We run a flight school for drone pilots and developers, and we fly and repair our own aircraft. We need a quadcopter that students can fly, land badly and fit with their own equipment.

1. Carry a stabilised zoom camera, plus 0.5 kg of student equipment on trays with four M3 screws on 100 x 50 mm.
2. The camera looks from straight down to 20° above the horizon and 130° to each side, and stays level when the aircraft banks 35°. It never comes within 300 mm of the ground.
3. Hover for 20 minutes without the student equipment, drawing about 600 W at 22.2 V, which our chargers and bench supplies suit.
4. Weigh at most 7 kg loaded, with full thrust at least 1.8 times the loaded weight.
5. Fly within a 1.4 m circle. Pack without tools into 400 x 900 x 1,000 mm.
6. Survive a 3 g landing on one side while drifting sideways. Stand on a 10° slope.
7. Fit our training stand, which clamps round skids 25.4 mm across and 294 mm apart.
8. Hold trial sensors of up to 100 g at least 250 mm to port of the centreline.
9. Motors, their electronics and propeller blades are changed in the field with hand tools and no soldering.
10. Connecting the battery must never start a rotor, and the instructor can stop all rotors by radio. Programming and bench leads plug in with the covers on.
11. Work outdoors in dry weather, 0 to 40 °C.
12. We expect 150 a year. This is a middle-priced product, and cheap repairs matter as much as the purchase price. The maker is a small sheet-metal and machining shop. It has no composites work, and new moulds are worthwhile only for parts needed by the hundred.

The designer's answer:

**Loads from the school's flying**

I estimate 5.0 kg ready to fly, so 5.5 kg or 54 N with student equipment. Three cases size the structure:
- Full thrust: 1.8 x 54 = 97 N is needed. Four rotors of 28 N give 112 N.
- Arm: 28 N x 0.265 m = 7.4 N m at its pivot.
- Bad landing: 3 x 54 N on two legs is 81 N each. I add 40 N sideways for the drift.

**Decisions**

1. **Rotors of 456 mm on a 790 mm diagonal.** They sweep 1,246 mm and pass each other with 103 mm to spare. Hover power rises roughly as diameter falls, so 380 mm rotors would need 600 x 456/380 = 720 W and cut the flight to 17 minutes. Rotors of 559 mm would fill the 1.4 m circle with only 36 mm between tips.

2. **Direct-drive motors.** A 5010 outrunner gives 0.35 N m continuously and 0.6 N m at peak. Torque follows thrust, so hover takes about 0.6 x 49/112 = 0.26 N m, or 0.29 N m loaded. A reducer would add wear for no gain. The pulls of opposite blades cancel in the hub, so the motor's two 6 x 13 x 5 bearings carry mainly thrust and imbalance.

3. **Blades that fold on steel bushes.** A blade weighs about 23 g with its centre 92 mm from the shaft. At 6,200 rpm it pulls 0.023 x 0.092 x 649² = about 900 N. Each 6 mm bush is held by the hub below and the cap above, so the screw carries none of that pull. Acetal washers and a 20 N wave washer give light friction.

4. **Arms that fold flat.** Fixed arms exceed the 400 mm packing width. Detachable arms would break power, signal and antenna contacts at every trip. Each arm instead turns 50° about an 8 mm stainless post, with its wiring intact. A knurled M5 screw runs in a curved slot, and its cone centres in a countersunk seat at either end. Lift can pull 28 x 265/30 = 247 N on this screw. That is 21 MPa in its 3.9 mm neck. Fingers tighten the screw to about 300 N. Once vibration has taken its friction away, it would turn itself loose with 300 x 0.8/2π = 38 N mm. So a leaf spring under the plate clicks into the knob's straight knurl: passing a tooth takes 17 N x 9 mm = 150 N mm, which a hand can still turn.

5. **Arm tubes of 34.925 x 0.7 mm, 6061.** At the lock post's holes lift causes about 16 MPa, before stress concentration and without help from the root inside. The tube itself bends only 0.16 mm, so the joint and plates govern stiffness.

6. **Two thin plates 40 mm apart.** They are 1.21 mm 7075. Tied together against sliding, they are far stiffer in bending than a single plate of the same mass. Fifteen standoffs set the gap, and a channel across each end stops the plates from shearing sideways.

7. **A pod under each motor.** A moulded cup shelters the speed controller, which hangs in the motor's cooling air. An aluminium seat carries motor and controller. Its screws clamp metal sleeves, so nylon creep cannot loosen them. Four screws release seat, motor and controller together. The motor's plug passes a 21 x 10 mm slot in the seat, so a change needs no soldering.

8. **An open bay below the plates.** The battery is six-cell, 10 Ah: 222 Wh x 0.9/600 W = 0.33 h. It slides in from behind, held by a strap and a gate with a thumb screw. Four posts under the deck take the trays on 100 x 50 mm.

9. **Tall fixed skids.** Retracting legs would add drives and faults. The legs are 19.05 x 0.7 mm tube, splayed 9°. In the bad landing 81 x sin 9° + 40 x cos 9° = 52 N acts across a leg at the ground, 444 mm below its reinforcing sleeve: 23 N m, or 129 MPa. A 12.7 mm tube of that wall would see 306 MPa and yield. The skids are 25.4 mm across on 294 mm centres. Lugs at the front legs guide the aircraft onto the stand and are not tie-downs.

10. **A three-axis camera mount on dampers.** Direct motors give 0.06 N m on each axis. Roll and pitch cross at the common balance point of the camera and the pitch motor, with slots for 2 mm of trim. An error of 2 mm costs 0.212 x 9.81 x 0.002 = 0.004 N m. Yaw meets gravity only when the aircraft tilts. Pins stop all three axes. In a 35° bank the camera must reach 20 + 35 = 55° up on the low side and 90 + 35 = 125° down on the high side, and pitch has just that travel. With 30° up and 90° down it would fall 25° and 35° short. The two ribs that end the travel stand in a notch of the camera's barrel.

11. **A removable boom to port.** Its 25.4 mm tube is free for clamps out to 320 mm. One thumb screw holds it. The radar altimeter sits in its hanger.

12. **Compass high, controls low.** The compass stands on a mast, about 250 mm above the power board. Pins fix its heading. Debug and bench sockets sit on the open front panel, each with its own number of ways. Motor signals stay off at power-up. Holding the arming button for two seconds only makes the aircraft ready, since a hand there is near the front rotors. The signals go live on a later radio command, once everyone is clear of the rotors. A second press or a radio command stops all rotors.

**Cables**

Each arm tube carries two supply wires, a signal pair and an antenna lead. A slit rubber disc grips them, and loops between the plates leave 30 mm for folding. A second loop lets the motor seat lift 60 mm. Three leads, to the roll motor, the pitch motor and the camera, twist inside the yaw motor's hollow shaft.

**Making 150 a year**

- Plates, walls, webs and brackets: laser-cut, and bent where needed. The lock catches are made likewise, from 0.3 mm hard stainless strip. One jig reams the pivot holes and countersinks the lock seats, so they stay true to each other.
- Aluminium tubes: stock inch sizes, sawn, and drilled in jigs where needed.
- Hubs, caps, seats, roots, posts and pins: turned, and milled where needed.
- Pods, tees and each hand of blade: injection-moulded PA6-GF30, at 600 a year each. The pod's walls are drafted for this. Feet are moulded EPDM.
- Canopy: vacuum-formed ASA over one tool. Low-volume covers are printed.
- Bought: motors, battery, radios, camera block, dampers, connectors and fasteners.

**Assembly and service**

1. Bolt beams, walls and payload posts to the deck, and the bulkheads between the walls.
2. Pin in the finished skids, then hang the boom.
3. Rivet the lock catches to the bottom plate, fit power board, pivot posts and webs to it, and mount it on the walls.
4. Drop in the finished arms, lock them and plug them in.
5. Close the frame with the top plate and its electronics; add the mast.
6. Hang the camera, check motor directions, then fit hubs and blades.
7. Load the battery and fit the canopy with four thumb screws.

**Check against the brief**

- Payload and tray pattern: met, 0.5 kg on 100 x 50 mm.
- Camera tilt: the mount reaches 125° down and 55° up, but the view 20° up is missed about 71° round. A front drop antenna hangs there, 221 mm away and down to 60 mm above the mount, and hides the picture from atan(60/221) = 15° upwards. Both front stalks must be shortened; the lens's field of view decides by how much.
- Level picture in a 35° bank: met for travel, with 40° of roll, and pitch of 20 + 35 = 55° up and 90 + 35 = 125° down. On the low side the horizon is seen through a front rotor, whose disc begins atan(300/466) = 33° above the mount's own level. About 65° round the view is missed: that rotor's pod and motor stand 279 mm to the side and 191 to 292 mm above the mount, and the horizon lies 279 x tan 35° = 196 mm up there, so they hide the picture from the horizon upwards. This stays open, and I ask the school: may the pilot turn the nose to the low side, to look out between the front rotors?
- Camera to each side: missed. The mount turns 150° each way, but a front leg stands about 127° round and blocks the picture there. Clearing it would push the front legs into the trays' room, so I ask the school: may the pilot turn the aircraft for that view?
- Camera height: met, at least 350 mm in any pose.
- Hover of 20 minutes at 600 W: to be tested with the stiffer frame, since 0.33 h leaves nothing to spare for added mass. Student equipment shortens it.
- Mass: 5.5 kg loaded by estimate; to be weighed.
- Thrust: 112/54 = 2.1 by estimate; to be tested.
- Flying circle: met, 1,246 mm.
- Packed size: met, 326 x 810 x 889 mm with the boom off.
- Bad landing: the leg tubes hold on paper, at 129 MPa against a yield of about 276 MPa. Tees and the complete gear are to be drop-tested.
- Slope: met. Even with the centre of mass as high as the arms, atan(147/642) = 12.9°.
- Stand fit: met. Side sensors: met for reach, 320 mm. Only the thumb screw's friction keeps the boom from turning, so its hold with 100 g off to one side is to be tested.
- Field repair: met for motor, controller and blades. A broken pod costs a bonded arm, and a broken leg its whole skid.
- Covered access: met, both sockets face forward below the canopy.
- Safe start and radio stop: to be tested. The arming button lies near the front rotors, so the radio is the proper way to start and to stop.
- Dry weather, 0 to 40 °C: to be tested. The motors are open for cooling.
- Price and repair cost: not costed. Both must be worked out before release, with the bonded arm and the skid priced as spares.

Two further risks remain. Loaded hover turns at 63 Hz, close to an estimated 60 Hz roll mode of the frame. Paired blades and dampers limit the effect, but it needs a vibration test. Unloaded hover, at 63 x √(5.0/5.5) = 60 Hz, falls right on it, and a loaded turn at 35° of bank takes 63/√(cos 35°) = 70 Hz. The frame must be stiffened until this mode lies clear above all three speeds; how much has to be worked out. The arm locks are only finger tight, so their hold under vibration, with the catches, must be tested too. The model below has neither the stiffer frame nor the shorter front stalks, and cannot be released before both are in it and the school has agreed to turn the aircraft for the side view and in a bank.

design.py (build123d, millimetres) builds the pieces and their assembly, and ends with product, the parts list, where each made piece names the folder of its shop programs. Its other words: bodies: what moves as one, the first standing still; joins: how the copies of a body hold; joints: a tree, each at 0 in the pose drawn; after: joints that move first; holds_by: the pair that keeps a setting, or hand, or load; stops: copies that meet at the end of a range; cables: drawn only; order: each copy with the way it comes from, and how far; show: about six seconds of the product at work; comes_out: pulls right out; yearly: how many are made in a year; spec: the ratings, loads, sizes and flows of such a product; drives: what moves each axis; tools: tool points with their payload; balances: it walks, flies, swims or balances. Part 1 of 4:

FILE: design.py
"""Training quadcopter: four folding arms, folding propellers, tall skids and a three-axis camera gimbal."""
import functools
from math import asin, atan, atan2, cos, degrees, hypot, pi, radians, sin, tan

from build123d import *


UP = (Align.CENTER, Align.CENTER, Align.MIN)
DOWN = (Align.CENTER, Align.CENTER, Align.MAX)
X, Y, Z = Vector(1, 0, 0), Vector(0, 1, 0), Vector(0, 0, 1)
SIDES = (1, -1)
QUARTERS = [(1, 1), (-1, 1), (-1, -1), (1, -1)]

# Screws, rivets and bonds
M25_CLEAR, M3_CLEAR, M4_CLEAR = 2.9, 3.4, 4.5
M25_CORE, M3_CORE, M4_CORE, M5_CORE = 2.05, 2.5, 3.3, 4.2
LEAD_IN = 0.4
RIVET_D, RIVET_HOLE, RIVET_HEAD, RIVET_CROWN, RIVET_BULB = 3.2, 3.3, 6.7, 1.3, 4.6
BOND = 0.3  # on the diameter of a bonded socket
PLUG_GRIP = 0.04  # of plastic plugs in their sockets

# Rotor pattern: 1 front right, 2 rear left, 3 front left, 4 rear right
DIAGONAL = 790
CORNERS = [(-1, -1), (1, 1), (1, -1), (-1, 1)]
HANDS = [1, 1, -1, -1]  # 1 turns anticlockwise, seen from above
ARM_Z = 642
ARM_L = 265  # from the pivot to the rotor
ARM_ANGLE = 40  # from the lateral axis, locked for flight
PIVOT_X = DIAGONAL / 2 * cos(pi / 4) - ARM_L * cos(radians(ARM_ANGLE))
PIVOT_Y = DIAGONAL / 2 * sin(pi / 4) - ARM_L * sin(radians(ARM_ANGLE))

ROTOR_ANGLES = [-60, -22, 63, 47]
BLADE_FOLDS = [(7, -7), (-16, 16), (28, -28), (-2, 2)]
CAMERA_DIP = 10

# Main plates
PLATE_T = 1.21
PLATE_GAP = 40
PLATE_END, PLATE_EAR, PLATE_WAIST = 128, 91, 58
PLATE_QUARTER = [(PLATE_WAIST, 52), (PLATE_EAR, 78), (PLATE_EAR, 110), (73, PLATE_END)]
PLATE_R = 6
WINDOW_R = 6
EDGE_BREAK = 0.25  # milled on both sides of the main plates, the deck and the bay walls
TOP_WINDOWS = [(0, 0, 50, 44), (0, 62, 58, 34), (0, -62, 58, 34)]  # x, y, width, length
BOTTOM_WINDOWS = [(0, 0, 60, 56), (0, 84, 64, 60), (0, -84, 64, 60)]
TRIM_WALL, TRIM_LIP = 0.8, 2  # of the rubber edging in windows that cables pass
TIE_W, TIE_T, TIE_HOLE, TIE_RIM, TIED_LEAD = 2.5, 1, 3.5, 6, 3
TIE_PLACES = [(-1, -11), (1, 32)]  # side and y, on the top plate's waist
TOP_Z = ARM_Z + PLATE_GAP / 2 + PLATE_T  # upper face of the top plate
BOTTOM_Z = ARM_Z - PLATE_GAP / 2 - PLATE_T  # lower face of the bottom plate
STANDOFF_D, EAR_STANDOFF = 6, 82

# Webs across both ends of the centre frame
WEB_T, WEB_R, WEB_W, WEB_FLANGE = 1.21, 1.5, 92, 12.5
WEB_Y = PLATE_END - WEB_FLANGE  # its back
WEB_SCREW_PITCH, WEB_SCREW_Y, WEB_NOTCH_D = 80, 123, 9
WEB_HOLE, WEB_HOLE_PITCH, WEB_HOLES = 11, 20, 4
CLINCH_D, CLINCH_H, CLINCH_HOLE, CLINCH_SHANK = 6.3, 1.5, 4.2, 0.9  # self-clinching nut M3

# Arm root and its lock
POST_D, POST_PLAY, POST_THREAD, POST_DRILLED = 8, 0.03, 10, 13
POST_PILOT, POST_PILOT_L = 6, 1.1  # in a reamed hole of the bottom plate
THRUST_D, THRUST_T = 18, 2
ROOT_D, ROOT_BORE = 38.1, 30.6
ROOT_FLAT = PLATE_GAP - 2 * THRUST_T - 0.1
ROOT_BACK, ROOT_SHOULDER, ROOT_END = -11, 14, 42
LOCK_R, LOCK_EAR = 30, 9
LOCK_POST_D, LOCK_POST_PLAY, LOCK_POST_L, LOCK_FOOT_D, LOCK_FOOT_T = 10, 0.04, 38, 12.7, 2.5
LOCK_THREAD, LOCK_PITCH, LOCK_TAPPED, LOCK_DRILLED = 5, 0.8, 12, 15
LOCK_SLOT, LOCK_HOLE, LOCK_SEAT = 4.3, 5.3, 7  # the slot passes the screw's neck, and the seats at its ends take the cone
LOCK_NECK, LOCK_NECK_END, LOCK_TIP = 3.9, 4, 11
LOCK_COLLAR_D, LOCK_COLLAR_L, LOCK_KNOB_D, LOCK_KNOB_T = 9, 6, 18, 4
LOCK_LOOSE, LOCK_OUT = 2.5 * 360, 13 * 360  # the first takes the cone out of its seat
CATCH_T, CATCH_R, CATCH_W, CATCH_DROP, CATCH_TOOTH = 0.3, 1, 17, 9, 1.5
CATCH_BACK, CATCH_RIVET, CATCH_END, CATCH_RIVET_PITCH = 13, 20, 25, 9  # the first three from the lock screw's axis
CATCH_EAR = (17.6, 29, 4)  # of the bottom plate: width, length, radius
FOLD = 90 - ARM_ANGLE  # until the arm lies fore and aft, beside its neighbour
CLAMP_X, CLAMP_T, CLAMP_SQUEEZE, CLAMP_GRIP, CLAMP_SLIT = 16, 3, 1.2, 0.2, 0.5
SUPPLY_WIRE, SIGNAL_WIRE, COAX, PHASE_WIRE = 3.2, 2, 1.8, 2
SUPPLY_WAY, SIGNAL_WAY = (9, -5), (8.5, 5)  # beside and above the arm's axis

# Arm tube, collars and hanging antenna
ARM_D, TUBE_WALL, SLIP = 34.925, 0.7, 0.1
GLUE_GAP = 0.2
SPIGOT_D = ARM_D - 2 * (TUBE_WALL + GLUE_GAP)
COLLAR_D, COLLAR_L, COLLAR_EDGE = 37, 20, 0.3
COLLAR_INNER_X, COLLAR_OUTER_X = 40, 194
STALK_X, STALK_D, STALK_WALL, STALK_TOP, STALK_L, STALK_HOLE = 173, 11, 1.5, -13, 119, 11.3
SADDLE_D, SADDLE_NECK, SADDLE_ZS = 20, 15, (-15.5, -19, -23, -30)
AERIAL_D, AERIAL_L, AERIAL_GRIP = 26, 46, 12
SHRINK_D, SHRINK_L = 12.6, 22

# Pod, about the rotor's axis, z = 0 on the arm's axis
POD_D, POD_TOP, POD_BOTTOM, POD_WALL, POD_ROUND = 60, 23, -35, 2, 7
POD_DRAFT, CORE_DRAFT = 1, 0.6
POD_FILLET, POD_PARTING_R = POD_WALL / 2, 30  # in the inside corners, and where the two drafts meet
SOCKET_D, SOCKET_END, SOCKET_STOP, SOCKET_WAY = 39.4, 48, 29, 32
POD_RIVET_X, POD_BOSS_D, POD_BOSS_Z = 39, 8, 20.8
POD_SCREW_R, POD_SCREW_ANGLES = 24.5, (60, 120, 240, 300)
FLUTE_W, POD_LUG_W, POD_LUG_RAMP = 6.8, 8.6, 3
LIMITER_D, LIMITER_BORE, LIMITER_HEAD, LIMITER_HEAD_T, LIMITER_HOLE = 4.8, 3.2, 6.35, 1, 4.9
CHIN_Y, CHIN_T, CHIN_END = 7.5, 1.6, 24
VENT_L, VENT_W, VENT_PITCH = 24, 3, 7
ARM_TUBE_L = ARM_L - SOCKET_STOP - ROOT_SHOULDER

# Motor seat and speed controller
BOARD_T, BOARD_HOLE = 1.6, 3.2
ESC_D, ESC_FLAT, ESC_NOTCH, ESC_HOLE = 55, 24.5, 9.2, 2.7  # air and the motor's leads pass the flat
ESC_SCREW_R, ESC_SCREW_ANGLES, ESC_LUG_W, ESC_THREAD, ESC_DRILLED = 24, (34, 146, 214, 326), 5, 6, 8.5
SEAT_D, SEAT_H, SEAT_WEB, SEAT_SKIRT, SEAT_EDGE = 61.5, 18, 2.5, 2, 0.8
SEAT_PILOT, SEAT_ROOM, SEAT_LUG_W, SEAT_CORNER = 59.5, 57.8, 7, 2.2
SEAT_NOTCH = 10  # for a blade, to lift the seat
SEAT_Z = POD_TOP - SEAT_SKIRT
SEAT_THREAD, SEAT_SHAFT_HOLE = 9, 12
SEAT_VENT_R, SEAT_VENT_D = 20, 11
PHASE_SLOT, PHASE_SLOT_R = (21, 10), 3  # passes the motor's MR60 plug
CABLE_BUSH_FLANGE, CABLE_BUSH_BORE = (13.4, 0.8), 9

# Outrunner 5010: four M3 on a 25 circle below, two M3 12 apart round a 4 pilot above
MOTOR_D, MOTOR_H, MOTOR_BASE_D, MOTOR_BASE_T = 57, 27, 49, 4
MOTOR_PCD, MOTOR_PROP_PITCH, MOTOR_PILOT, MOTOR_STUD, MOTOR_SEAT_D = 25, 12, 4, 5, 18
STATOR_D, STATOR_BORE, STATOR_STACK, STATOR_SLOTS, MAGNETS = 50, 20, 10, 24, 28
BEARING_BORE, BEARING_D, BEARING_W = 6, 13, 5
BEARING_ZS = (2, 15.5)
MOTOR_Z = SEAT_Z + SEAT_H

# Propeller
PROP_D, PROP_PITCH = 456, 165
HUB_D, HUB_T, HUB_BORE = 36, 4.5, 4.03
BLADE_PIVOT = 11
BUSH_D, BUSH_PRESS, BUSH_PLAY, BUSH_PILOT, BUSH_THREAD, BUSH_DRILLED = 6, 0.03, 0.03, 1.3, 8, 10.5
BUSH_HEAD_D, BUSH_HEAD_T, BUSH_RECESS_D, BUSH_RECESS = 7.5, 1, 8, 1.1
BLADE_WASHER_D, BLADE_WASHER_BORE, BLADE_WASHER_T = 12, 6.2, 0.5
BLADE_SPRING, BLADE_SPRING_T, BLADE_SPRING_WAVES = 0.7, 0.12, 3  # a wave washer, 1.1 high when free, presses with 20 N at this height
CAP_D, CAP_T, CAP_CROWN, CAP_RECESS_D, CAP_RECESS = 37, 4.5, 3, 6.5, 1.7
BLADE_ROOT_D, BLADE_ROOT_T, BLADE_ROOT_W, BLADE_ROOT_L, BLADE_ROOT_R = 18.5, 4.4, 15, 16, 3
BLADE_BOSS_D, BLADE_BOSS_T = 12, 7
BLADE_CORED, BLADE_HOLE = 5.7, 6.03  # as moulded, and reamed
BUSH_L = BLADE_BOSS_T + 2 * BLADE_WASHER_T + BLADE_SPRING  # from the hub to the cap
BLADE_EDGE, BLADE_CAMBER = 0.9, 0.04
BLADE_STACK = 0.65  # of the chord, where each section crosses the pivot's plane: the blade's own pull then offsets the bending and twist of its thrust
BLADE_L = PROP_D / 2 - BLADE_PIVOT
BLADE_ROWS = [  # span from the pivot, chord, leading edge, thickness, share of the full twist
    (12, 14, 7, 4.2, 0), (22, 19, 8.5, 4.4, 0.08), (34, 29, 10, 4.4, 0.45), (48, 43, 11, 4.4, 0.8), (66, 55, 12.5, 4.2, 1),
    (88, 48, 12.5, 3.6, 1), (115, 37, 12, 3, 1), (145, 28, 11, 2.4, 1), (175, 21, 10, 1.9, 1), (200, 16, 8.5, 1.5, 1), (BLADE_L, 8, 3, 1.2, 1)]
BLADE_Z = HUB_T + BLADE_WASHER_T + BLADE_BOSS_T / 2

# Equipment bay
SHEET_T, BEND_R = 0.91, 1
WALL_T, WALL_R = 1.21, 1.5
DECK_Z = 500  # lower face
FLOOR_Z = DECK_Z + PLATE_T
BAY_HALF, BAY_FLANGE = 44, 13
BAY_H = BOTTOM_Z - FLOOR_Z
FLANGE_SCREW_X, ROOF_SCREW_Y, DECK_SCREW_Y, DRIVER_HOLE = 50, 112, 122, 6
PAYLOAD_PITCH, PAYLOAD_POST_L, PAYLOAD_STUD = 50, 12, 8  # four M3 on 100 x 50 under the deck
BAY_WINDOWS = [(26.5, 63, 31, 84), (81, 43, 54, 48)]  # y, height, length, depth; the same fore and aft
BAY_SCREW_ZS = (14, 104)
BULKHEAD_FLANGE, BULKHEAD_HOLE, BULKHEAD_GAP = 14, 8, 2
BULKHEAD_WINDOWS = [(0, 66, 54), (48, 66, 26), (103, 60, 14)]  # height, width, depth
PANEL_Z, GX_PITCH, GX_HOLE, SWITCH_X, SWITCH_THREAD = 78, 22, 12.2, 29, 8  # two GX12 sockets and the arming switch
BENCH_WAYS, DEBUG_WAYS = 6, 7  # the 5 V bench lead and the 3.3 V debug lead each fit their own socket only
DECK_NOSE_R, DECK_MOTOR_HOLE = 40, 51
DECK_WINDOWS = [(0, 55, 30, 66), (31, -40, 12, 56), (-31, -40, 12, 56)]

# Battery and modules
BATTERY = (56, 100, 108)
PAD = (50, 84, 2)
BATTERY_Y = BULKHEAD_HOLE + PAD[2] + BATTERY[1] / 2
STRAP_W, STRAP_T, STRAP_Y, STRAP_SLOT = 20, 1.2, 57, 3
GUIDE, GUIDE_PLACES = (30, 12, 16), [(29, 11), (89, 11), (89, 85)]  # y and height on each wall
GATE_PAD, GATE_SQUEEZE = (26, 60, 6), 1.8
GATE_T, GATE_R, GATE_W, GATE_FLANGE, GATE_TAB, GATE_SLOT, GATE_TILT = 1.9, 2, 28, 22, (16, 3.5), 3.4, 24
GATE_Y = BATTERY_Y + BATTERY[1] / 2 + GATE_PAD[2] - GATE_SQUEEZE  # its front face
GATE_SCREW_Y = GATE_Y + 14
RADIO, RADIO_Y = (44, 28, 12), 102
VIDEO_LINK, VIDEO_Y = (44, 50, 14), -22
GIMBAL_DRIVER, GIMBAL_DRIVER_Y = (38, 38, 10), -90
DISPLAY, DISPLAY_Y, DISPLAY_Z = (44, 30, 7), -92, 588
ALTIMETER, ALTIMETER_SCREWS, ALTIMETER_LEAD_HOLE = (35, 35, 26), 22, 8

# Boards
SPACER_L = 5
PDB, PDB_HOLES, BOARD_R = (72, 112), (60, 84), 4
PDB_Z = ARM_Z - PLATE_GAP / 2 + SPACER_L
XT90, XT90_Y, XT90_OVERHANG = (20, 21, 10), 22, 8
XT60, XT60_PITCH, XT60_OVERHANG = (16, 15.5, 8), 26, 4
XT90_PINS, XT90_PIN_HOLE = [(-24.6, 5.45), (-24.6, -5.45)], 3.8  # XT90PW, from its mouth
XT60_PINS, XT60_PIN_HOLE = [(-15.4, -3.6), (-15.4, 3.6)], 2.7  # XT60PW
PDB_PLUGS = {"arm 1": (-29, -31), "arm 2": (-29, 17), "arm 3": (29, -33), "arm 4": (-29, 29), "controller": (-29, -1),
             "gimbal": (29, -22), "video": (-30, -18), "display": (30, -11), "payload": (31, 3)}
FC_PLUGS = {"power": (90, 7), "telemetry": (90, -11), "receiver": (270, -11), "gimbal": (270, 0.5), "switch": (270, 12),
            "positioning": (180, -8), "debug": (180, 8), "bench": (0, -8), "altimeter": (0, 8)}  # the side's bearing, and the place along it
MR60, MR60_PIN_HOLE, XT60_UPRIGHT_HOLE = (16, 20, 8.5), 4.2, 4.5
ESC_SUPPLY, ESC_SIGNAL, ESC_PHASES = [(-21.5, 3.6), (-21.5, -3.6)], (-12.2, -13.3), [(19.5, y) for y in (-6, 0, 6)]
FC_SIZE, FC_HOLES = 56, 45
COVER_H, COVER_WALL, COVER_PORT_W, COVER_PORT_H, COVER_POST_D = 7, 1.4, 37, 5.2, 7.4
DAMPER_H, DAMPER_D, DAMPER_NECK, DAMPER_LIP = 10, 12, 6, 9
FC_DAMPERS, TRAY_EAR_R, TRAY_WINDOW = 68, 7, 32
TRAY_Z = TOP_Z + DAMPER_H
FC_Z = TRAY_Z + PLATE_T + SPACER_L

# Landing gear
LEG_D, LEG_Y, LEG_SPLAY = 19.05, 86, 9
SKID_D, SKID_X, SKID_L = 25.4, 147, 356
FOOT_D, FOOT_GRIP, FOOT_END, TOE_W, TOE_HOLE = 30, 16, 3, 8, 5
TOE = [(-8, 0), (-4, 14), (6, 24), (8, 38), (19, 36), (17, 12), (8, -9), (0, -11)]
FOOT_BORE, TOE_EYE = SKID_D + SLIP, (12.5, 29)
SKID_Z = FOOT_D / 2
TEE_WALL, TEE_L, TEE_H, TEE_SEAT, TEE_BOSS_D, TEE_WAY = 1.8, 38, 38, 15, 8, 15
TEE_GRIP, TEE_RIVET_ZS = 2.8, (21.5, 31.5)
SKID_PAD, LEG_PAD = [d / 2 - TUBE_WALL + TEE_GRIP for d in (SKID_D, LEG_D)]  # the rivets' seats, from the tubes' axes
LEG_TOP = 487  # along the leg, from the skid's axis
LEG_SCREWS = (LEG_TOP - 8, LEG_TOP - 40)
SLEEVE_D, SLEEVE_WALL, SLEEVE_L = 22.225, 1.4, 58
BRACKET_T, BRACKET_R = 1.21, 1.5
BEAM_INSIDE, BEAM_HALF, BEAM_DEEP, BEAM_SHALLOW, BEAM_SCREW_PITCH = 22.4, 86, 52, 24, 13
BEAM_SIDE = BEAM_INSIDE / 2 + BRACKET_T
DOWEL_D, DOWEL_HOLE, DOWEL_THREAD = 6.35, 6.4, 8  # across the beam, so that the screws clamp solid metal
LEG_PIN_L, LEG_WASHER_D, LEG_WASHER_T = 24.5, 9, 0.8  # through both flanges, and short enough for the screws to draw them onto the sleeve
BEAM_HAUNCH = (44, 67)
LUG_T, LUG_R, LUG_W, LUG_FOOT, LUG_RISE, LUG_REACH, LUG_DROOP = 1.9, 2, 18, 14, 52, 33, 15

# Side boom
BOOM_D, BOOM_Z, BOOM_FROM, BOOM_L = 25.4, 420, -24, 382
BOOM_HOLE = 25.6
HANGER_W, HANGER_WALL, HANGER_H, HANGER_GAP = 38.1, 1.2, 133, 1
HANGER_SCREW_PITCH, HANGER_SCREW_DROPS, HANGER_KEY_HOLE = 24, (8, 18), 6.5
BOOM_Y = LEG_Y + BEAM_SIDE + HANGER_W / 2
HANGER_Z = DECK_Z - HANGER_GAP - HANGER_H  # its lower end
ALTIMETER_X, ALTIMETER_Z = (HANGER_W - ALTIMETER[0]) / 2 - HANGER_WALL, HANGER_Z + ALTIMETER[2] / 2 - 3
BOOM_COLLAR_D, BOOM_COLLAR_L = 33, 8
BOOM_PLUG_T, BOOM_PLUG_L, BOOM_THREAD, BOOM_SCREW_L, BOOM_SCREW_HEAD = 2, 14, 6, 12, (32, 7)  # the boom comes off for transport
KNOB_D, KNOB_L, KNOB_NECK, KNOB_END = 41, 42, 30, 4

# Mast and whip
MAST_XY, MAST_EAR_R = (-74, -32), 14
MAST_D, MAST_BORE, MAST_L = 6.35, 6.5, 206
MAST_FOOT_D, MAST_FOOT_T, MAST_CONE_D, MAST_BOSS_D, MAST_SOCKET_H, MAST_GRIP = 26, 3, 11.6, 9.4, 18, 15
MAST_SCREWS = [(8.5, -3), (-8.5, -3)]  # both ahead of the axis, so that foot and compass fit one way only
MAST_PIN_D, MAST_PIN_L, MAST_PIN_Z, MAST_PIN_HOLE = 2, 6, 11, 2.1  # through the rear wall of socket and tube
MAST_TIE_Z = 822
GPS_D, GPS_H, GPS_THREAD, GPS_LEAD_Y = 48, 14, 6, -17
WHIP_Y, WHIP_TAIL_W, WHIP_STUD, WHIP_STUD_L, WHIP_HOLE = 182, 27, 6, 10, 6.4
WHIP_STAYS = [(8, 171), (-8, 171)]  # standoffs that tie the two plates' tails
WHIP_BASE_D, WHIP_BASE_L, WHIP_D, WHIP_L = 14, 122, 6, 204

# Canopy
CANOPY_ROWS = [  # height, nose, tail, half width
    (620, -172, 168, 58), (656, -165, 166, 56), (692, -149, 160, 53.5), (728, -123, 141, 48), (764, -88, 116, 40), (800, -40, 87, 29)]
CANOPY_NOSE, CANOPY_CORNER, CANOPY_WALL, CANOPY_BLEND = 72, 20, 1.2, 11
ROOF_Y, ROOF_Z, ROOF_R, ROOF_CROWN_R = -6, 784, 320, 125
CANOPY_RIM = [(-200, 628, 0), (-132, 628, 0), (-132, 681, 30), (140, 672, 7), (140, 657, 0), (180, 657, 0)]  # y, z, radius
CANOPY_NOTCH_W, CANOPY_NOTCH_Z = 31, 665  # for the top plate's tail
CANOPY_LUG_X, CANOPY_LUG_Y, CANOPY_LUG_W, CANOPY_LUG_H = 44, 58, 18, 36
CHIN_TRIM_H, CHIN_TRIM_BEAD = 5, 5  # the black strip under the nose
INSERT_D, INSERT_L, WAVE_WASHER_T = 4, 4, 0.5

# Gimbal: the pitch axis crosses the roll axis at the common centre of mass of the camera and the pitch motor
GIMBAL_Y, GIMBAL_Z = -148, 416
GIMBAL_DAMPERS = 44
GIMBAL_MOTOR_D, GIMBAL_MOTOR_H, GIMBAL_PCD, GIMBAL_BORE = 35, 18, 19, 7  # size 3510, four M2.5 at each end
GIMBAL_PLATE_Z = FLOOR_Z + DAMPER_H
LINK_T, LINK_R, LINK_W, LINK_CABLE_HOLE = 1.9, 2, 32, 11
YAW_TOP = GIMBAL_PLATE_Z - GIMBAL_MOTOR_H - GIMBAL_Z  # upper face of the yaw arm, above the gimbal's centre
YAW_BACK, YAW_KNEE, YAW_SLOT_W = 73, 25, 12
ROLL_BACK = YAW_BACK - GIMBAL_MOTOR_H  # rear face of the roll arm
YAW_PIN, YAW_PIN_R, YAW_TONGUE_R, YAW_TONGUE = (5, 10), 21, 20, 20  # a pin meets a tongue of the deck, 3 degrees past the range
ROLL_PIN, ROLL_PIN_R, ROLL_HORN = (6, 20), 26, 24  # a pin meets the roll arm, 3 degrees past the range
PIN_EDGE = 6
YAW_LOOP_R = 8  # of the yaw motor's lead
PITCH_PIN_R, PITCH_RANGE, PITCH_SPARE = 22, (-55, 125), 6  # nose down; a pin like the roll stop meets two ribs of the camera
PITCH_RIB_T, PITCH_RIB_W, PITCH_RIB_X = 4, 7, -40
CAMERA_X, PITCH_Y = 12.5, -14  # the camera balances the pitch motor about the roll axis, and itself about the pitch axis
CAMERA_TRIM = 2  # each way, in slots
CAMERA_D, CAMERA_WALL, CAMERA_BOSS, CAMERA_PAD = 60, 1.8, 35, 8.5
HATCH_D, HATCH_HOLE, HATCH_T, HATCH_X = 31, 25, 2, 33
HATCH_PLUG_HEAD, HATCH_PLUG_TALL, HATCH_PLUG_DEEP = 30, 1.5, 9.5
CAMERA_MOUTH, CAMERA_SHOULDER, CAMERA_BACK, CAMERA_BACK_D, CAMERA_BACK_T = -32, 31, 46, 30, 3
BARREL_D, BARREL_REAR, BARREL_FRONT, BARREL_ROUND, BARREL_SCREW_Y = 68, -19, -56, 8, -24
BARREL_NOTCH = (6.2, 53)  # depth and height, round the ribs of the pitch stop
LENS_D, BLOCK_W, BLOCK_L, BLOCK_SCREWS = 46, 32, 66, 16  # the block behind the lens
ROLL_SIDE = CAMERA_X - CAMERA_BOSS - GIMBAL_MOTOR_H  # inner face of the roll arm's side


# Helpers

def polar(r, angle):
    return r * cos(radians(angle)), r * sin(radians(angle))


def grid(x, y):
    """The corners of a rectangle x by y about the origin."""
    return [(sx * x / 2, sy * y / 2) for sx, sy in QUARTERS]


def cross(pcd, start=0):
    return [polar(pcd / 2, start + 90 * k) for k in range(4)]


def on(point, out):
    """The place of a screw, nut or washer on a face that looks along out."""
    return Plane(origin=point, z_dir=out).location


def bent_section(plane, line, thickness, radius):
    """The edge of a bent sheet, from the corners of its middle line."""
    ways = [(Vector(b) - Vector(a)).normalized() for a, b in zip(line, line[1:])]
    lefts = [Vector(-w.Y, w.X) for w in ways]
    mitres = [lefts[0], *[(a + b) / (1 + a.dot(b)) for a, b in zip(lefts, lefts[1:])], lefts[-1]]
    turns = [1 if a.cross(b).Z > 0 else -1 for a, b in zip(ways, ways[1:])]
    with BuildSketch(plane) as section:
        with BuildLine():
            left, right = [FilletPolyline([Vector(p) + m * side * thickness / 2 for p, m in zip(line, mitres)],
                                          radius=[radius + thickness * (turn != side) for turn in turns]) for side in SIDES]
            Line(left @ 0, right @ 0)
            Line(left @ 1, right @ 1)
        make_face()
    return section.sketch


def windows(plane, rows):
    with BuildSketch(plane) as cut:
        for x, y, width, length in rows:
            with Locations((x, y)):
                RectangleRounded(width, length, min(WINDOW_R, width / 2 - 1, length / 2 - 1))
    return cut.sketch


def creases(part):
    """The edges at which two faces meet at an angle."""
    normals = {}
    for face in part.faces():
        for edge in face.edges():
            normals.setdefault(edge, []).append(face.normal_at(edge @ 0.5))
    return ShapeList(edge for edge, pair in normals.items() if pair[0].get_angle(pair[-1]) > 20)


def ring(outside, bore, length, edge=0):
    with BuildPart() as part:
        Cylinder(outside / 2, length, align=UP)
        if edge:
            chamfer(part.edges().filter_by(GeomType.CIRCLE), edge)
        Hole(bore / 2)
    return part.part


def drilled_tube(outside, length, holes=(), wall=TUBE_WALL):
    """A tube along z. Each hole: its height, its diameter, and the side of the wall that it is in."""
    with BuildPart() as tube:
        with BuildSketch():
            Circle(outside / 2)
            Circle(outside / 2 - wall, mode=Mode.SUBTRACT)
        extrude(amount=length)
        for z, d, side in holes:
            with Locations(on((0, 0, z), side)):
                Cylinder(d / 2, outside, align=UP, mode=Mode.SUBTRACT)
    return tube.part


# Places that several pieces share

HEADINGS = [degrees(atan2(sy * sin(radians(ARM_ANGLE)), sx * cos(radians(ARM_ANGLE)))) for sx, sy in CORNERS]
PIVOTS = [(sx * PIVOT_X, sy * PIVOT_Y) for sx, sy in CORNERS]
FOLD_WAYS = [sx * sy for sx, sy in CORNERS]  # 1 folds anticlockwise
LOCK_HEADINGS = [(heading, heading + turn * FOLD) for heading, turn in zip(HEADINGS, FOLD_WAYS)]
LOCK_SEATS = [tuple(Vector(pivot) + polar(LOCK_R, heading))[:2] for pivot, pair in zip(PIVOTS, LOCK_HEADINGS) for heading in pair]
CATCH_WAYS = [heading - 90 * turn for heading, turn in zip(HEADINGS, FOLD_WAYS)]  # from the lock screw in flight, away from its slot
CATCH_EARS = [tuple(Vector(seat) + polar(CATCH_END - CATCH_EAR[1] / 2, out))[:2] for seat, out in zip(LOCK_SEATS[::2], CATCH_WAYS)]
CATCH_RIVETS = [tuple(Vector(seat) + polar(CATCH_RIVET, out) + polar(side * CATCH_RIVET_PITCH / 2, out + 90))[:2]
                for seat, out in zip(LOCK_SEATS[::2], CATCH_WAYS) for side in SIDES]
MAST_STANDOFFS = [(MAST_XY[0] + x, MAST_XY[1] + y) for x, y in MAST_SCREWS]
WALL_STANDOFFS = [(side * FLANGE_SCREW_X, y) for side in SIDES for y in (-ROOF_SCREW_Y, 0, ROOF_SCREW_Y)]
FRAME_STANDOFFS = [*WALL_STANDOFFS, *grid(2 * EAR_STANDOFF, 2 * EAR_STANDOFF), *WHIP_STAYS]
STANDOFFS = [*FRAME_STANDOFFS, *MAST_STANDOFFS, (0, GATE_SCREW_Y)]
WEB_SCREWS = grid(WEB_SCREW_PITCH, 2 * WEB_SCREW_Y)
ESC_SCREWS = [polar(ESC_SCREW_R, a) for a in ESC_SCREW_ANGLES]
PITCH_PIN = Vector(0, PITCH_Y, 0) + (0, *polar(PITCH_PIN_R, sum(PITCH_RANGE) / 2))
POD_SCREWS = [polar(POD_SCREW_R, a) for a in POD_SCREW_ANGLES]
BAY_SCREW_Y = PLATE_END - BULKHEAD_HOLE
PANEL_HOLES = [(GX_PITCH / 2, GX_HOLE), (-GX_PITCH / 2, GX_HOLE), (SWITCH_X, SWITCH_THREAD + 0.2)]
BEAM_SCREWS = [(x, y + side * BEAM_SCREW_PITCH / 2) for x, y in grid(2 * FLANGE_SCREW_X, 2 * LEG_Y) for side in SIDES]
DECK_SCREWS, PAYLOAD_POSTS = grid(2 * FLANGE_SCREW_X, 2 * DECK_SCREW_Y), grid(2 * FLANGE_SCREW_X, PAYLOAD_PITCH)
DECK_HOLES = [([*BEAM_SCREWS, *DECK_SCREWS, *PAYLOAD_POSTS], M3_CLEAR), (WALL_STANDOFFS, DRIVER_HOLE)]  # through the walls' flanges too
HANGER_SCREWS = [(side * HANGER_SCREW_PITCH / 2, DECK_Z - drop) for side in SIDES for drop in HANGER_SCREW_DROPS]  # x, z
TIE_HOLES = [(side * (PLATE_WAIST - TIE_RIM - TIE_T / 2), y) for side, y in TIE_PLACES]
CANOPY_LUGS = grid(2 * CANOPY_LUG_X, 2 * CANOPY_LUG_Y)
GIMBAL_SCREWS = cross(GIMBAL_PCD, 45)

# Middle lines of the bent sheets
CATCH_LINE = [(CATCH_END, -CATCH_T / 2), (CATCH_BACK, -CATCH_T / 2), (CATCH_BACK, -CATCH_DROP), (LOCK_KNOB_D / 2 - CATCH_TOOTH, -CATCH_DROP)]
WEB_LINE = [(y, side * (PLATE_GAP - WEB_T) / 2) for side, y in ((-1, WEB_FLANGE), (-1, WEB_T / 2), (1, WEB_T / 2), (1, WEB_FLANGE))]
WALL_LINE = [(BAY_FLANGE, WALL_T / 2), (WALL_T / 2, WALL_T / 2), (WALL_T / 2, BAY_H - WALL_T / 2), (BAY_FLANGE, BAY_H - WALL_T / 2)]
GATE_LINE = [(GATE_T / 2, -GATE_TAB[1]), (GATE_T / 2, BAY_H - GATE_T / 2), (GATE_FLANGE, BAY_H - GATE_T / 2)]
BULKHEAD_LINE = [(side * (BAY_HALF - SHEET_T / 2), y) for side, y in ((-1, BULKHEAD_FLANGE), (-1, SHEET_T / 2), (1, SHEET_T / 2), (1, BULKHEAD_FLANGE))]
BEAM_LINE = [(side * (BEAM_INSIDE + BRACKET_T) / 2, -z) for side, z in ((-1, BEAM_DEEP), (-1, BRACKET_T / 2), (1, BRACKET_T / 2), (1, BEAM_DEEP))]
LUG_LINE = [(-LUG_T / 2, LUG_FOOT), (-LUG_T / 2, LUG_RISE), tuple(Vector(-LUG_T / 2, LUG_RISE) - polar(LUG_REACH, LUG_DROOP))[:2]]
YAW_LINE = [(-YAW_PIN_R - PIN_EDGE, YAW_TOP - LINK_T / 2), (YAW_KNEE, YAW_TOP - LINK_T / 2), (YAW_BACK + LINK_T / 2, YAW_TOP - LINK_T - YAW_BACK + YAW_KNEE),
            (YAW_BACK + LINK_T / 2, -ROLL_PIN_R - PIN_EDGE)]
ROLL_LINE = [(ROLL_HORN, ROLL_BACK - LINK_T / 2), (ROLL_SIDE - LINK_T / 2, ROLL_BACK - LINK_T / 2), (ROLL_SIDE - LINK_T / 2, PITCH_Y - LINK_W / 2)]

# Holes in the tubes' walls: place along the tube, diameter, side
ARM_TUBE_HOLES = [(STALK_X - ROOT_SHOULDER, STALK_HOLE, -X),
                  *[(x - ROOT_SHOULDER, d, X * side) for x, d in ((LOCK_R, LOCK_POST_D + SLIP), (ARM_L - POD_RIVET_X, RIVET_HOLE)) for side in SIDES]]
LEG_HOLES = [*[(z - TEE_SEAT, RIVET_HOLE, -X) for z in TEE_RIVET_ZS], *[(z - TEE_SEAT, DOWEL_HOLE, Y * side) for z in LEG_SCREWS for side in SIDES]]
SLEEVE_HOLES = [(z - LEG_TOP + SLEEVE_L, DOWEL_HOLE, Y * side) for z in LEG_SCREWS for side in SIDES]
SKID_HOLES = [(SKID_L / 2 + end * LEG_Y, RIVET_HOLE, X * side) for end in SIDES for side in SIDES]
MAST_SEAT = MAST_SOCKET_H - MAST_GRIP
MAST_HOLES = [(z, MAST_PIN_HOLE, Y) for z in (MAST_PIN_Z - MAST_SEAT, MAST_L + MAST_SEAT - MAST_PIN_Z)]


# Centre frame

def plate_outline():
    """With an ear for the mast and a tail for the whip: each is held by both plates."""
    side = [*[(x, -y) for x, y in reversed(PLATE_QUARTER)], *PLATE_QUARTER]
    with BuildSketch() as outline:
        Polygon(*side, *[(-x, -y) for x, y in side], align=None)
        fillet(outline.vertices(), PLATE_R)
        with Locations(MAST_XY), Locations((MAST_EAR_R, 0)):
            SlotCenterToCenter(2 * MAST_EAR_R, 2 * MAST_EAR_R)
        fillet([v for v in outline.vertices() if abs(v.X + PLATE_WAIST) < 0.01 and abs(abs(v.Y - MAST_XY[1]) - MAST_EAR_R) < 0.01], 2.5)
        with Locations((0, (PLATE_END + WHIP_Y) / 2)):
            SlotCenterToCenter(WHIP_Y - PLATE_END, WHIP_TAIL_W, rotation=90)
        fillet([v for v in outline.vertices() if abs(v.Y - PLATE_END) < 0.01 and abs(v.X) < WHIP_TAIL_W], 2 * PLATE_R)
        with Locations(STANDOFFS + WEB_SCREWS):
            Circle(M3_CLEAR / 2, mode=Mode.SUBTRACT)
    return outline.sketch


def main_plate(outline, openings, holes):
    with BuildPart() as plate:
        extrude(outline, PLATE_T)
        extrude(windows(Plane.XY, openings), PLATE_T, mode=Mode.SUBTRACT)
        for places, d in holes:
            with Locations(places):
                Hole(d / 2)
    return plate.part


def make_top_plate():
    return main_plate(plate_outline(), TOP_WINDOWS, [(PIVOTS, M4_CLEAR), (CANOPY_LUGS, M3_CLEAR), (grid(FC_DAMPERS, FC_DAMPERS), DAMPER_NECK), (TIE_HOLES, TIE_HOLE), ([(0, WHIP_Y)], WHIP_HOLE)])


def bottom_plate_blank(pivot_hole=POST_PILOT):
    """An ear under each arm has the slot in which its lock screw runs, and carries the screw's catch."""
    with BuildSketch() as outline:
        add(plate_outline())
        for pivot, (start, end), ear in zip(PIVOTS, LOCK_HEADINGS, CATCH_EARS):
            way = Edge.make_three_point_arc(*[Vector(pivot) + polar(LOCK_R, a) for a in (start, (start + end) / 2, end)])
            fan = Face(Wire([way, *Wire.make_polygon([way @ 1, pivot, way @ 0], close=False).edges()]).offset_2d(LOCK_EAR))
            add(fan)
            with Locations(ear):
                RectangleRounded(*CATCH_EAR, rotation=start)
            SlotArc(way, LOCK_SLOT, mode=Mode.SUBTRACT)
    return main_plate(outline.sketch, BOTTOM_WINDOWS, [(PIVOTS, pivot_hole), (LOCK_SEATS, LOCK_HOLE), (grid(*PDB_HOLES), M3_CLEAR), (CATCH_RIVETS, RIVET_HOLE)])


def make_bottom_plate():
    with BuildPart() as plate:
        add(bottom_plate_blank())
        with Locations([on((x, y, 0), -Z) for x, y in LOCK_SEATS]):
            CounterSinkHole(LOCK_HOLE / 2, LOCK_SEAT / 2, counter_sink_angle=90)
    return plate.part


def make_frame_web():
    """A channel between the main plates, which keeps them from shearing sideways when the rotors roll the aircraft. y = 0 on its back, z = 0 on the arms' axes."""
    with BuildPart() as web:
        extrude(bent_section(Plane.YZ, WEB_LINE, WEB_T, WEB_R), WEB_W / 2, both=True)
        fillet(web.edges().filter_by(Axis.Z).group_by(Axis.Y)[-1], WEB_R)
        with Locations((0, WEB_SCREW_Y - WEB_Y)), GridLocations(WEB_SCREW_PITCH, 0, 2, 1):
            Hole(CLINCH_HOLE / 2)
        with Locations((0, GATE_SCREW_Y - WEB_Y)):
            Hole(WEB_NOTCH_D / 2)  # clears the standoff of the battery's gate
        with Locations(Plane.XZ), GridLocations(WEB_HOLE_PITCH, 0, WEB_HOLES, 1):
            Hole(WEB_HOLE / 2)  # for air, and the whip's lead
    return web.part


def make_pivot_post():
    with BuildPart() as post:
        Cylinder((POST_D - POST_PLAY) / 2, PLATE_GAP, align=UP)
        chamfer(post.edges().group_by(Axis.Z)[-1], LEAD_IN)
        Cylinder((POST_PILOT - POST_PLAY) / 2, POST_PILOT_L, align=DOWN)
        chamfer(post.edges().group_by(Axis.Z)[0], LEAD_IN / 2)
        with Locations(on((0, 0, -POST_PILOT_L), -Z), (0, 0, PLATE_GAP)):
            Cylinder(M4_CORE / 2, POST_DRILLED, align=DOWN, mode=Mode.SUBTRACT)
            Cylinder(2, POST_THREAD, align=DOWN, mode=Mode.SUBTRACT)  # M4
    return post.part


# Arms

def make_arm_root():
    """Along x from its pivot: a sleeve with a spigot for the tube. The wires leave by its open back."""
    r = ROOT_BORE / 2
    with BuildPart() as root:
        with BuildSketch():
            Polygon((ROOT_BACK, r + 1), (ROOT_BACK + 1, r), (ROOT_END, r), (ROOT_END, SPIGOT_D / 2 - LEAD_IN), (ROOT_END - LEAD_IN, SPIGOT_D / 2),
                    (ROOT_SHOULDER, SPIGOT_D / 2), (ROOT_SHOULDER, ROOT_D / 2), (ROOT_BACK, ROOT_D / 2), align=None)
        revolve(axis=Axis.X)
        Box(4 * ROOT_END, 2 * ROOT_D, ROOT_FLAT, mode=Mode.INTERSECT)
        for x, d in ((0, POST_D), (LOCK_R, LOCK_POST_D)):
            with Locations((x, 0, 0)):
                Hole(d / 2)
    return root.part


def make_lock_post():
    """Pins the tube to the root. Its foot stands on the bottom plate, and takes the lock screw."""
    with BuildPart() as post:
        Cylinder(LOCK_FOOT_D / 2, LOCK_FOOT_T, align=UP)
        Cylinder((LOCK_POST_D - LOCK_POST_PLAY) / 2, LOCK_POST_L, align=UP)
        chamfer([*post.edges().group_by(Axis.Z)[0], *post.edges().group_by(Axis.Z)[-1]], LEAD_IN)
        Cylinder(M5_CORE / 2, LOCK_DRILLED, align=UP, mode=Mode.SUBTRACT)
        with Locations(on((0, 0, 0), -Z)):
            CounterSinkHole(LOCK_THREAD / 2, LOCK_THREAD / 2 + LEAD_IN, LOCK_TAPPED, 90)  # M5
    return post.part


def make_lock_screw():
    """An M5 screw whose knob has a straight knurl of pitch 1.6, not drawn. Its cone centres in a seat of the bottom plate and clamps the plate to the lock post. z = 0 on the plate's underside."""
    r, neck, collar, knob = LOCK_THREAD / 2, LOCK_NECK / 2, LOCK_COLLAR_D / 2, LOCK_KNOB_D / 2
    with BuildPart() as screw:
        with BuildSketch(Plane.XZ) as side:
            Polygon((0, -LOCK_COLLAR_L - LOCK_KNOB_T), (knob, -LOCK_COLLAR_L - LOCK_KNOB_T), (knob, -LOCK_COLLAR_L), (collar, -LOCK_COLLAR_L), (collar, LOCK_SEAT / 2 - collar),
                    (neck, LOCK_SEAT / 2 - neck), (neck, LOCK_NECK_END), (r, LOCK_NECK_END + 2 * (r - neck)), (r, LOCK_TIP - LEAD_IN), (r - LEAD_IN, LOCK_TIP), (0, LOCK_TIP), align=None)
            chamfer(side.vertices().group_by(Axis.X)[-1], LEAD_IN)
        revolve(axis=Axis.Z)
    return screw.part


def make_lock_catch():
    """A leaf spring whose tooth clicks into the knurl of a lock screw. Drawn with the tooth on a crest; it is bent so that the free tooth stands 1.2 further in.
    The origin is on the screw's axis, under the bottom plate."""
    tip = LOCK_KNOB_D / 2 + 0.05
    shoulder = tip + CATCH_TOOTH
    with BuildPart() as catch:
        extrude(bent_section(Plane.YZ, CATCH_LINE, CATCH_T, CATCH_R), CATCH_W / 2, both=True)
        fillet(catch.edges().filter_by(Axis.Z).group_by(Axis.Y)[-1], 2)
        with BuildSketch():
            Polygon((-CATCH_W, 0), (CATCH_W, 0), (CATCH_W, shoulder), (CATCH_TOOTH, shoulder), (0, tip), (-CATCH_TOOTH, shoulder), (-CATCH_W, shoulder), align=None)
        extrude(amount=2 * CATCH_DROP, both=True, mode=Mode.SUBTRACT)
        with Locations((0, CATCH_RIVET)), GridLocations(CATCH_RIVET_PITCH, 0, 2, 1):
            Hole(RIVET_HOLE / 2)
    return catch.part


def make_cable_clamp():
    """A rubber disc in the root, which takes the fold's pull off the plugs. Each lead is pushed through a slit into a hole smaller than itself; the bore shuts the slits. y is up."""
    leads = [(SUPPLY_WAY, 1, SUPPLY_WIRE), (SUPPLY_WAY, -1, SUPPLY_WIRE), (SIGNAL_WAY, 1, SIGNAL_WIRE), (SIGNAL_WAY, -1, COAX)]
    with BuildPart() as clamp:
        with BuildSketch():
            Circle((ROOT_BORE + CLAMP_SQUEEZE) / 2)
            for (x, y), side, d in leads:
                with Locations((side * x, y)):
                    Circle((d - CLAMP_GRIP) / 2, mode=Mode.SUBTRACT)
                    Rectangle(ROOT_BORE, CLAMP_SLIT, degrees(atan2(y, side * x)), align=(Align.MIN, Align.CENTER), mode=Mode.SUBTRACT)
        extrude(amount=CLAMP_T)
    return clamp.part


def make_arm_tube():
    """Along z from the root; x is up."""
    return drilled_tube(ARM_D, ARM_TUBE_L, ARM_TUBE_HOLES)


def make_arm_collar():
    return ring(COLLAR_D, ARM_D + BOND, COLLAR_L, COLLAR_EDGE)


def make_stalk():
    return drilled_tube(STALK_D, STALK_L, wall=STALK_WALL)


def make_stalk_saddle():
    """Bonded under the arm. z = 0 on the arm's axis, which runs along x."""
    with BuildPart() as saddle:
        with BuildSketch(Plane.XZ):
            (top, shoulder, neck, mouth), bore = SADDLE_ZS, (STALK_D + BOND) / 2
            Polygon((bore, top), (bore, mouth), (SADDLE_NECK / 2, mouth), (SADDLE_NECK / 2, neck), (SADDLE_D / 2, shoulder), (SADDLE_D / 2, top), align=None)
        revolve(axis=Axis.Z)
        Cylinder((ARM_D + SLIP) / 2, 2 * SADDLE_D, rotation=(0, 90, 0), mode=Mode.SUBTRACT)
    return saddle.part


def pod_lobes(z, width, r=POD_SCREW_R, angles=POD_SCREW_ANGLES):
    with BuildSketch(Plane.XY.offset(z)) as lobes:
        for angle in angles:
            with Locations(polar(r + 5, angle)):
                SlotCenterToCenter(10, width, rotation=angle)
    return lobes.sketch


@functools.cache
def pod_room():
    floor, r, lean = POD_BOTTOM + POD_WALL, POD_D / 2 - POD_WALL, tan(radians(CORE_DRAFT))
    with BuildPart() as room:
        with BuildSketch(Plane.XZ) as side:
            Polygon((0, floor), (r + floor * lean, floor), (r + POD_TOP * lean, POD_TOP), (0, POD_TOP), align=None)
            fillet(side.vertices().group_by(Axis.Y)[0].sort_by(Axis.X)[-1], POD_ROUND - POD_WALL)
        revolve(axis=Axis.Z)
        flute = [(z, FLUTE_W + 2 * POD_WALL - 2 * (z - POD_BOTTOM) * lean) for z in (POD_BOTTOM, POD_WALL)]
        lug = [(z, POD_LUG_W - 2 * z * lean) for z in (POD_WALL + POD_LUG_RAMP, POD_TOP + 1)]
        for angle in POD_SCREW_ANGLES:
            loft([pod_lobes(z, width, angles=[angle]) for z, width in flute + lug], ruled=True, mode=Mode.SUBTRACT)
        fillet(creases(room.part).filter_by_position(Axis.Z, POD_BOTTOM, POD_TOP - 1), POD_FILLET)
    return room.part


@functools.cache
def pod_bore(beyond=0):
    with BuildPart() as bore:
        with BuildSketch():
            r = (ARM_D + BOND) / 2
            Polygon((0, 0), (0, SOCKET_WAY / 2 - 0.4), (-SOCKET_STOP, SOCKET_WAY / 2), (-SOCKET_STOP, r), (LEAD_IN - SOCKET_END, r),
                    (-SOCKET_END, r + LEAD_IN), (-SOCKET_END - 1 - beyond, r + LEAD_IN), (-SOCKET_END - 1 - beyond, 0), align=None)
        revolve(axis=Axis.X)
    return bore.part


def make_pod():
    """A cup for the speed controller. Four flutes let the seat's screws in from below."""
    r, lean = POD_D / 2, tan(radians(POD_DRAFT))
    with BuildPart() as chin:
        with BuildSketch(Plane.XY.offset(-SOCKET_D / 4)):
            with GridLocations(0, 2 * CHIN_Y, 1, 2):
                Rectangle(3 * SOCKET_END, CHIN_T - POD_BOTTOM * lean)
        extrude(amount=POD_BOTTOM, taper=CORE_DRAFT)
        with BuildSketch(Plane.XZ):
            Polygon((-SOCKET_END, 0), (-SOCKET_END, 3 - SOCKET_D / 2), (-CHIN_END, POD_BOTTOM + POD_FILLET), (-CHIN_END, 0), align=None)
        extrude(amount=POD_D, both=True, mode=Mode.INTERSECT)
    with BuildPart() as pod:
        with BuildSketch(Plane.XZ) as side:
            Polygon((0, POD_BOTTOM), (r + POD_BOTTOM * lean, POD_BOTTOM), (r, 0), (r - POD_TOP * lean, POD_TOP), (0, POD_TOP), align=None)
            fillet(side.vertices().sort_by(Axis.X)[-1], POD_PARTING_R)
            fillet(side.vertices().group_by(Axis.Y)[0].sort_by(Axis.X)[-1], POD_ROUND)
        revolve(axis=Axis.Z)
        with BuildSketch(Plane.YZ):
            Circle(SOCKET_D / 2)
        extrude(amount=-SOCKET_END)
        fillet(pod.edges(Select.NEW), POD_FILLET)
        add(chin.part)
        fillet(pod.edges(Select.NEW), POD_FILLET)
        with BuildSketch():
            with Locations((-POD_RIVET_X, 0)):
                Circle(POD_BOSS_D / 2 + POD_BOSS_Z * lean)
        extrude(amount=POD_BOSS_Z, both=True, taper=POD_DRAFT)
        fillet(pod.edges(Select.NEW), POD_FILLET / 2)
        extrude(pod_lobes(POD_BOTTOM - 1, FLUTE_W + 0.6), 1 - POD_BOTTOM, taper=CORE_DRAFT, mode=Mode.SUBTRACT)
        add(pod_room(), mode=Mode.SUBTRACT)
        add(pod_bore(), mode=Mode.SUBTRACT)
        with Locations((-POD_RIVET_X, 0)):
            Hole(RIVET_HOLE / 2)
        with Locations(POD_SCREWS):
            Cone(LIMITER_HOLE / 2, LIMITER_HOLE / 2 + POD_TOP * tan(radians(CORE_DRAFT)), POD_TOP, align=UP, mode=Mode.SUBTRACT)
        with BuildSketch(Plane.XY.offset(POD_BOTTOM)):
            with GridLocations(0, VENT_PITCH, 1, 3):
                SlotOverall(VENT_L, VENT_W)
        extrude(amount=POD_WALL, mode=Mode.SUBTRACT)
    return pod.part


def make_limiter():
    """Bonded in a lug of the pod, so that the seat's screw clamps metal to metal. z = 0 under the lug."""
    with BuildPart() as sleeve:
        Cylinder(LIMITER_D / 2, POD_TOP, align=UP)
        chamfer(sleeve.edges().group_by(Axis.Z)[-1], LEAD_IN / 2)
        Cylinder(LIMITER_HEAD / 2, LIMITER_HEAD_T, align=DOWN)
        Hole(LIMITER_BORE / 2)
    return sleeve.part


def seat_pocket():
    with BuildSketch() as pocket:
        Circle(SEAT_ROOM / 2)
        add(pod_lobes(0, SEAT_LUG_W), mode=Mode.SUBTRACT)
        add(pod_lobes(0, ESC_LUG_W, ESC_SCREW_R, ESC_SCREW_ANGLES), mode=Mode.SUBTRACT)
        fillet([v for v in pocket.vertices() if abs(hypot(v.X, v.Y) - SEAT_ROOM / 2) < 0.01 and abs(v.Y) > 1], SEAT_CORNER)
    return pocket.sketch


def phase_slot():
    with BuildSketch() as slot:
        with Locations((SEAT_VENT_R, 0)):
            RectangleRounded(*PHASE_SLOT, PHASE_SLOT_R, rotation=90)
    return slot.sketch


def make_motor_seat():
    """Carries the motor on four lugs that stand on the pod's limiters. The speed controller hangs from four smaller ones, in the air that the motor draws through the vents."""
    with BuildPart() as seat:
        Cylinder(SEAT_D / 2, SEAT_H, align=UP)
        chamfer(seat.edges().group_by(Axis.Z)[-1], SEAT_EDGE)
        Cylinder(SEAT_PILOT / 2, SEAT_SKIRT, align=UP, mode=Mode.SUBTRACT)
        Box(SEAT_D, SEAT_NOTCH, SEAT_SKIRT, align=(Align.MIN, Align.CENTER, Align.MIN), mode=Mode.SUBTRACT)
        extrude(seat_pocket(), SEAT_H - SEAT_WEB, mode=Mode.SUBTRACT)
        extrude(phase_slot(), SEAT_H, mode=Mode.SUBTRACT)
        Hole(SEAT_SHAFT_HOLE / 2)
        with Locations(cross(MOTOR_PCD, 45)):
            Hole(M3_CLEAR / 2)
        with Locations(cross(2 * SEAT_VENT_R)[1:]):
            Hole(SEAT_VENT_D / 2)
        with Locations([on((x, y, SEAT_SKIRT), -Z) for x, y in POD_SCREWS]):
            CounterBoreHole(M3_CORE / 2, 1.5, SEAT_THREAD)  # M3
        with Locations([on((x, y, SEAT_SKIRT), -Z) for x, y in ESC_SCREWS]):
            CounterBoreHole(M25_CORE / 2, 1.25, ESC_THREAD, ESC_DRILLED)  # M2.5
    return seat.part


def make_speed_controller():
    """Notched round the pod's lugs, so that none of the motor's load passes through it."""
    with BuildPart() as board:
        with BuildSketch():
            Circle(ESC_D / 2)
            add(pod_lobes(0, ESC_NOTCH), mode=Mode.SUBTRACT)
            with Locations((ESC_FLAT, 0)):
                Rectangle(ESC_D, ESC_D, align=(Align.MIN, Align.CENTER), mode=Mode.SUBTRACT)
        extrude(amount=BOARD_T)
        for places, d in ((ESC_SCREWS, ESC_HOLE), (ESC_SUPPLY, XT60_UPRIGHT_HOLE), (ESC_PHASES, MR60_PIN_HOLE)):
            with Locations(places):
                Hole(d / 2)
    return board.part


# Propellers

def make_hub():
    with BuildPart() as hub:
        Cylinder(HUB_D / 2, HUB_T, align=UP)
        chamfer(hub.edges().filter_by(GeomType.CIRCLE), LEAD_IN)
        Hole(HUB_BORE / 2)
        with GridLocations(0, MOTOR_PROP_PITCH, 1, 2):
            Hole(M3_CLEAR / 2)
        with Locations([on((side * BLADE_PIVOT, 0, 0), -Z) for side in SIDES]):
            CounterBoreHole(BUSH_D / 2, BUSH_RECESS_D / 2, BUSH_RECESS)
    return hub.part

def make_blade_wave_washer():
    """At its fitted height."""
    rise = (BLADE_SPRING - BLADE_SPRING_T) / 2
    with BuildPart() as washer:
        rims = [Edge.make_spline([(*polar(d / 2, a), rise + rise * cos(radians(BLADE_SPRING_WAVES * a))) for a in range(0, 360, 10)], periodic=True)
                for d in (BLADE_WASHER_BORE, BLADE_WASHER_D)]
        extrude(Face.make_surface_from_curves(*rims), BLADE_SPRING_T, dir=Z)
    return washer.part


def make_blade_bush():
    """Pressed into the hub from below. Its end stands in the cap, so that hub and cap share the blade's pull and the screw only holds the cap down. z = 0 on the hub."""
    foot, top = BUSH_RECESS - HUB_T, BUSH_L + BUSH_PILOT
    with BuildPart() as bush:
        with BuildSketch(Plane.XZ):
            seat, r = (BUSH_D + BUSH_PRESS) / 2, (BUSH_D - BUSH_PLAY) / 2
            Polygon((0, foot - BUSH_HEAD_T), (BUSH_HEAD_D / 2, foot - BUSH_HEAD_T), (BUSH_HEAD_D / 2, foot), (seat, foot), (seat, -LEAD_IN), (r, 0),
                    (r, top - LEAD_IN / 2), (r - LEAD_IN / 2, top), (0, top), align=None)
        revolve(axis=Axis.Z)
        with Locations((0, 0, top)):
            CounterBoreHole(M3_CORE / 2, 1.5, BUSH_THREAD, BUSH_DRILLED)  # M3
    return bush.part


def make_hub_cap():
    with BuildPart() as cap:
        Cylinder(CAP_D / 2, CAP_T, align=UP)
        fillet(cap.edges().group_by(Axis.Z)[-1], CAP_CROWN)
        with Locations((0, 0, CAP_T)), GridLocations(2 * BLADE_PIVOT, 0, 2, 1):
            CounterBoreHole(M3_CLEAR / 2, CAP_RECESS_D / 2, CAP_RECESS)
        with GridLocations(2 * BLADE_PIVOT, 0, 2, 1):
            Cylinder(BUSH_D / 2, BUSH_PILOT, align=UP, mode=Mode.SUBTRACT)
    return cap.part


def blade_points(row, hand, face):
    """An aerofoil's upper face (1), lower face (-1) or camber line (0), from the leading edge back."""
    span, chord, lead, thick, share = row
    twist = share * atan(PROP_PITCH / (2 * pi * (span + BLADE_PIVOT)))
    points = []
    for u in (0, 0.04, 0.14, 0.3, 0.5, 0.7, 0.87, 1):
        swell = 2.6 * u ** 0.55 * (1 - u) / 1.07
        camber = 4 * share * BLADE_CAMBER * chord * u * (1 - u)
        y = lead - u * chord * cos(twist)
        points.append((span, hand * y, (BLADE_STACK - u) * chord * sin(twist) + camber + face * (BLADE_EDGE + (thick - BLADE_EDGE) * swell) / 2))
    return points


def blade_curve(row, hand, face):
    return Edge.make_spline(blade_points(row, hand, face), parameters=list(range(8)))


def blade(hand, hole=BLADE_HOLE):
    sections = []
    for row in BLADE_ROWS:
        upper, lower = blade_curve(row, hand, 1), blade_curve(row, hand, -1)
        sections.append(Face(Wire([upper, Edge.make_line(upper @ 1, lower @ 1), lower, Edge.make_line(lower @ 0, upper @ 0)])))
    with BuildPart() as part:
        loft(sections)
        with BuildSketch() as root:
            Circle(BLADE_ROOT_D / 2)
            Rectangle(BLADE_ROOT_L, BLADE_ROOT_W, align=(Align.MIN, Align.CENTER))
            fillet([v for v in root.vertices() if 0 < v.X < BLADE_ROOT_D / 2], BLADE_ROOT_R)
        extrude(amount=BLADE_ROOT_T / 2, both=True)
        Cylinder(BLADE_BOSS_D / 2, BLADE_BOSS_T)
        Hole(hole / 2)
    return part.part


def make_blade_ccw():
    return blade(1)


def make_blade_cw():
    return blade(-1)


# Equipment bay

def make_bay_wall(foot_holes=DECK_HOLES):
    """The port wall, a channel that is screwed to the deck along its length: x = 0 on its inner face, z = 0 on the deck. The starboard one is the same, turned."""
    with BuildPart() as wall:
        extrude(bent_section(Plane.XZ, WALL_LINE, WALL_T, WALL_R), PLATE_END, both=True)
        with BuildSketch(Plane.YZ):
            with Locations([(y, z) for y in (-BAY_SCREW_Y, 0, BAY_SCREW_Y) for z in BAY_SCREW_ZS]):
                Circle(M3_CLEAR / 2)
        extrude(amount=WALL_T, mode=Mode.SUBTRACT)
        extrude(windows(Plane.YZ, [(way * y, *rest) for y, *rest in BAY_WINDOWS for way in SIDES]), WALL_T, mode=Mode.SUBTRACT)
        for places, d, z in ((WALL_STANDOFFS, M3_CLEAR, BAY_H), *[(*holes, 0) for holes in foot_holes]):
            with Locations([(x - BAY_HALF, y, z) for x, y in places if x > 0]):
                Cylinder(d / 2, 4 * WALL_T, mode=Mode.SUBTRACT)
    return wall.part


def make_battery_gate():
    """Shuts the bay behind the battery. Its tab stands in the deck, and a thumb screw holds its flange to the bottom plate. y = 0 on its front face, z = 0 on the deck."""
    with BuildPart() as gate:
        extrude(bent_section(Plane.YZ, GATE_LINE, GATE_T, GATE_R), GATE_W / 2, both=True)
        with GridLocations(GATE_TAB[0] + GATE_W, 0, 2, 1):
            Box(GATE_W, 4 * GATE_T, GATE_W, align=DOWN, mode=Mode.SUBTRACT)
        fillet(gate.edges().filter_by(Axis.Y).group_by(Axis.Z)[0], GATE_R)
        fillet(gate.edges().filter_by(Axis.Z).group_by(Axis.Y)[-1], WINDOW_R)
        with Locations((0, GATE_SCREW_Y - GATE_Y)):
            Hole(M3_CLEAR / 2)
    return gate.part
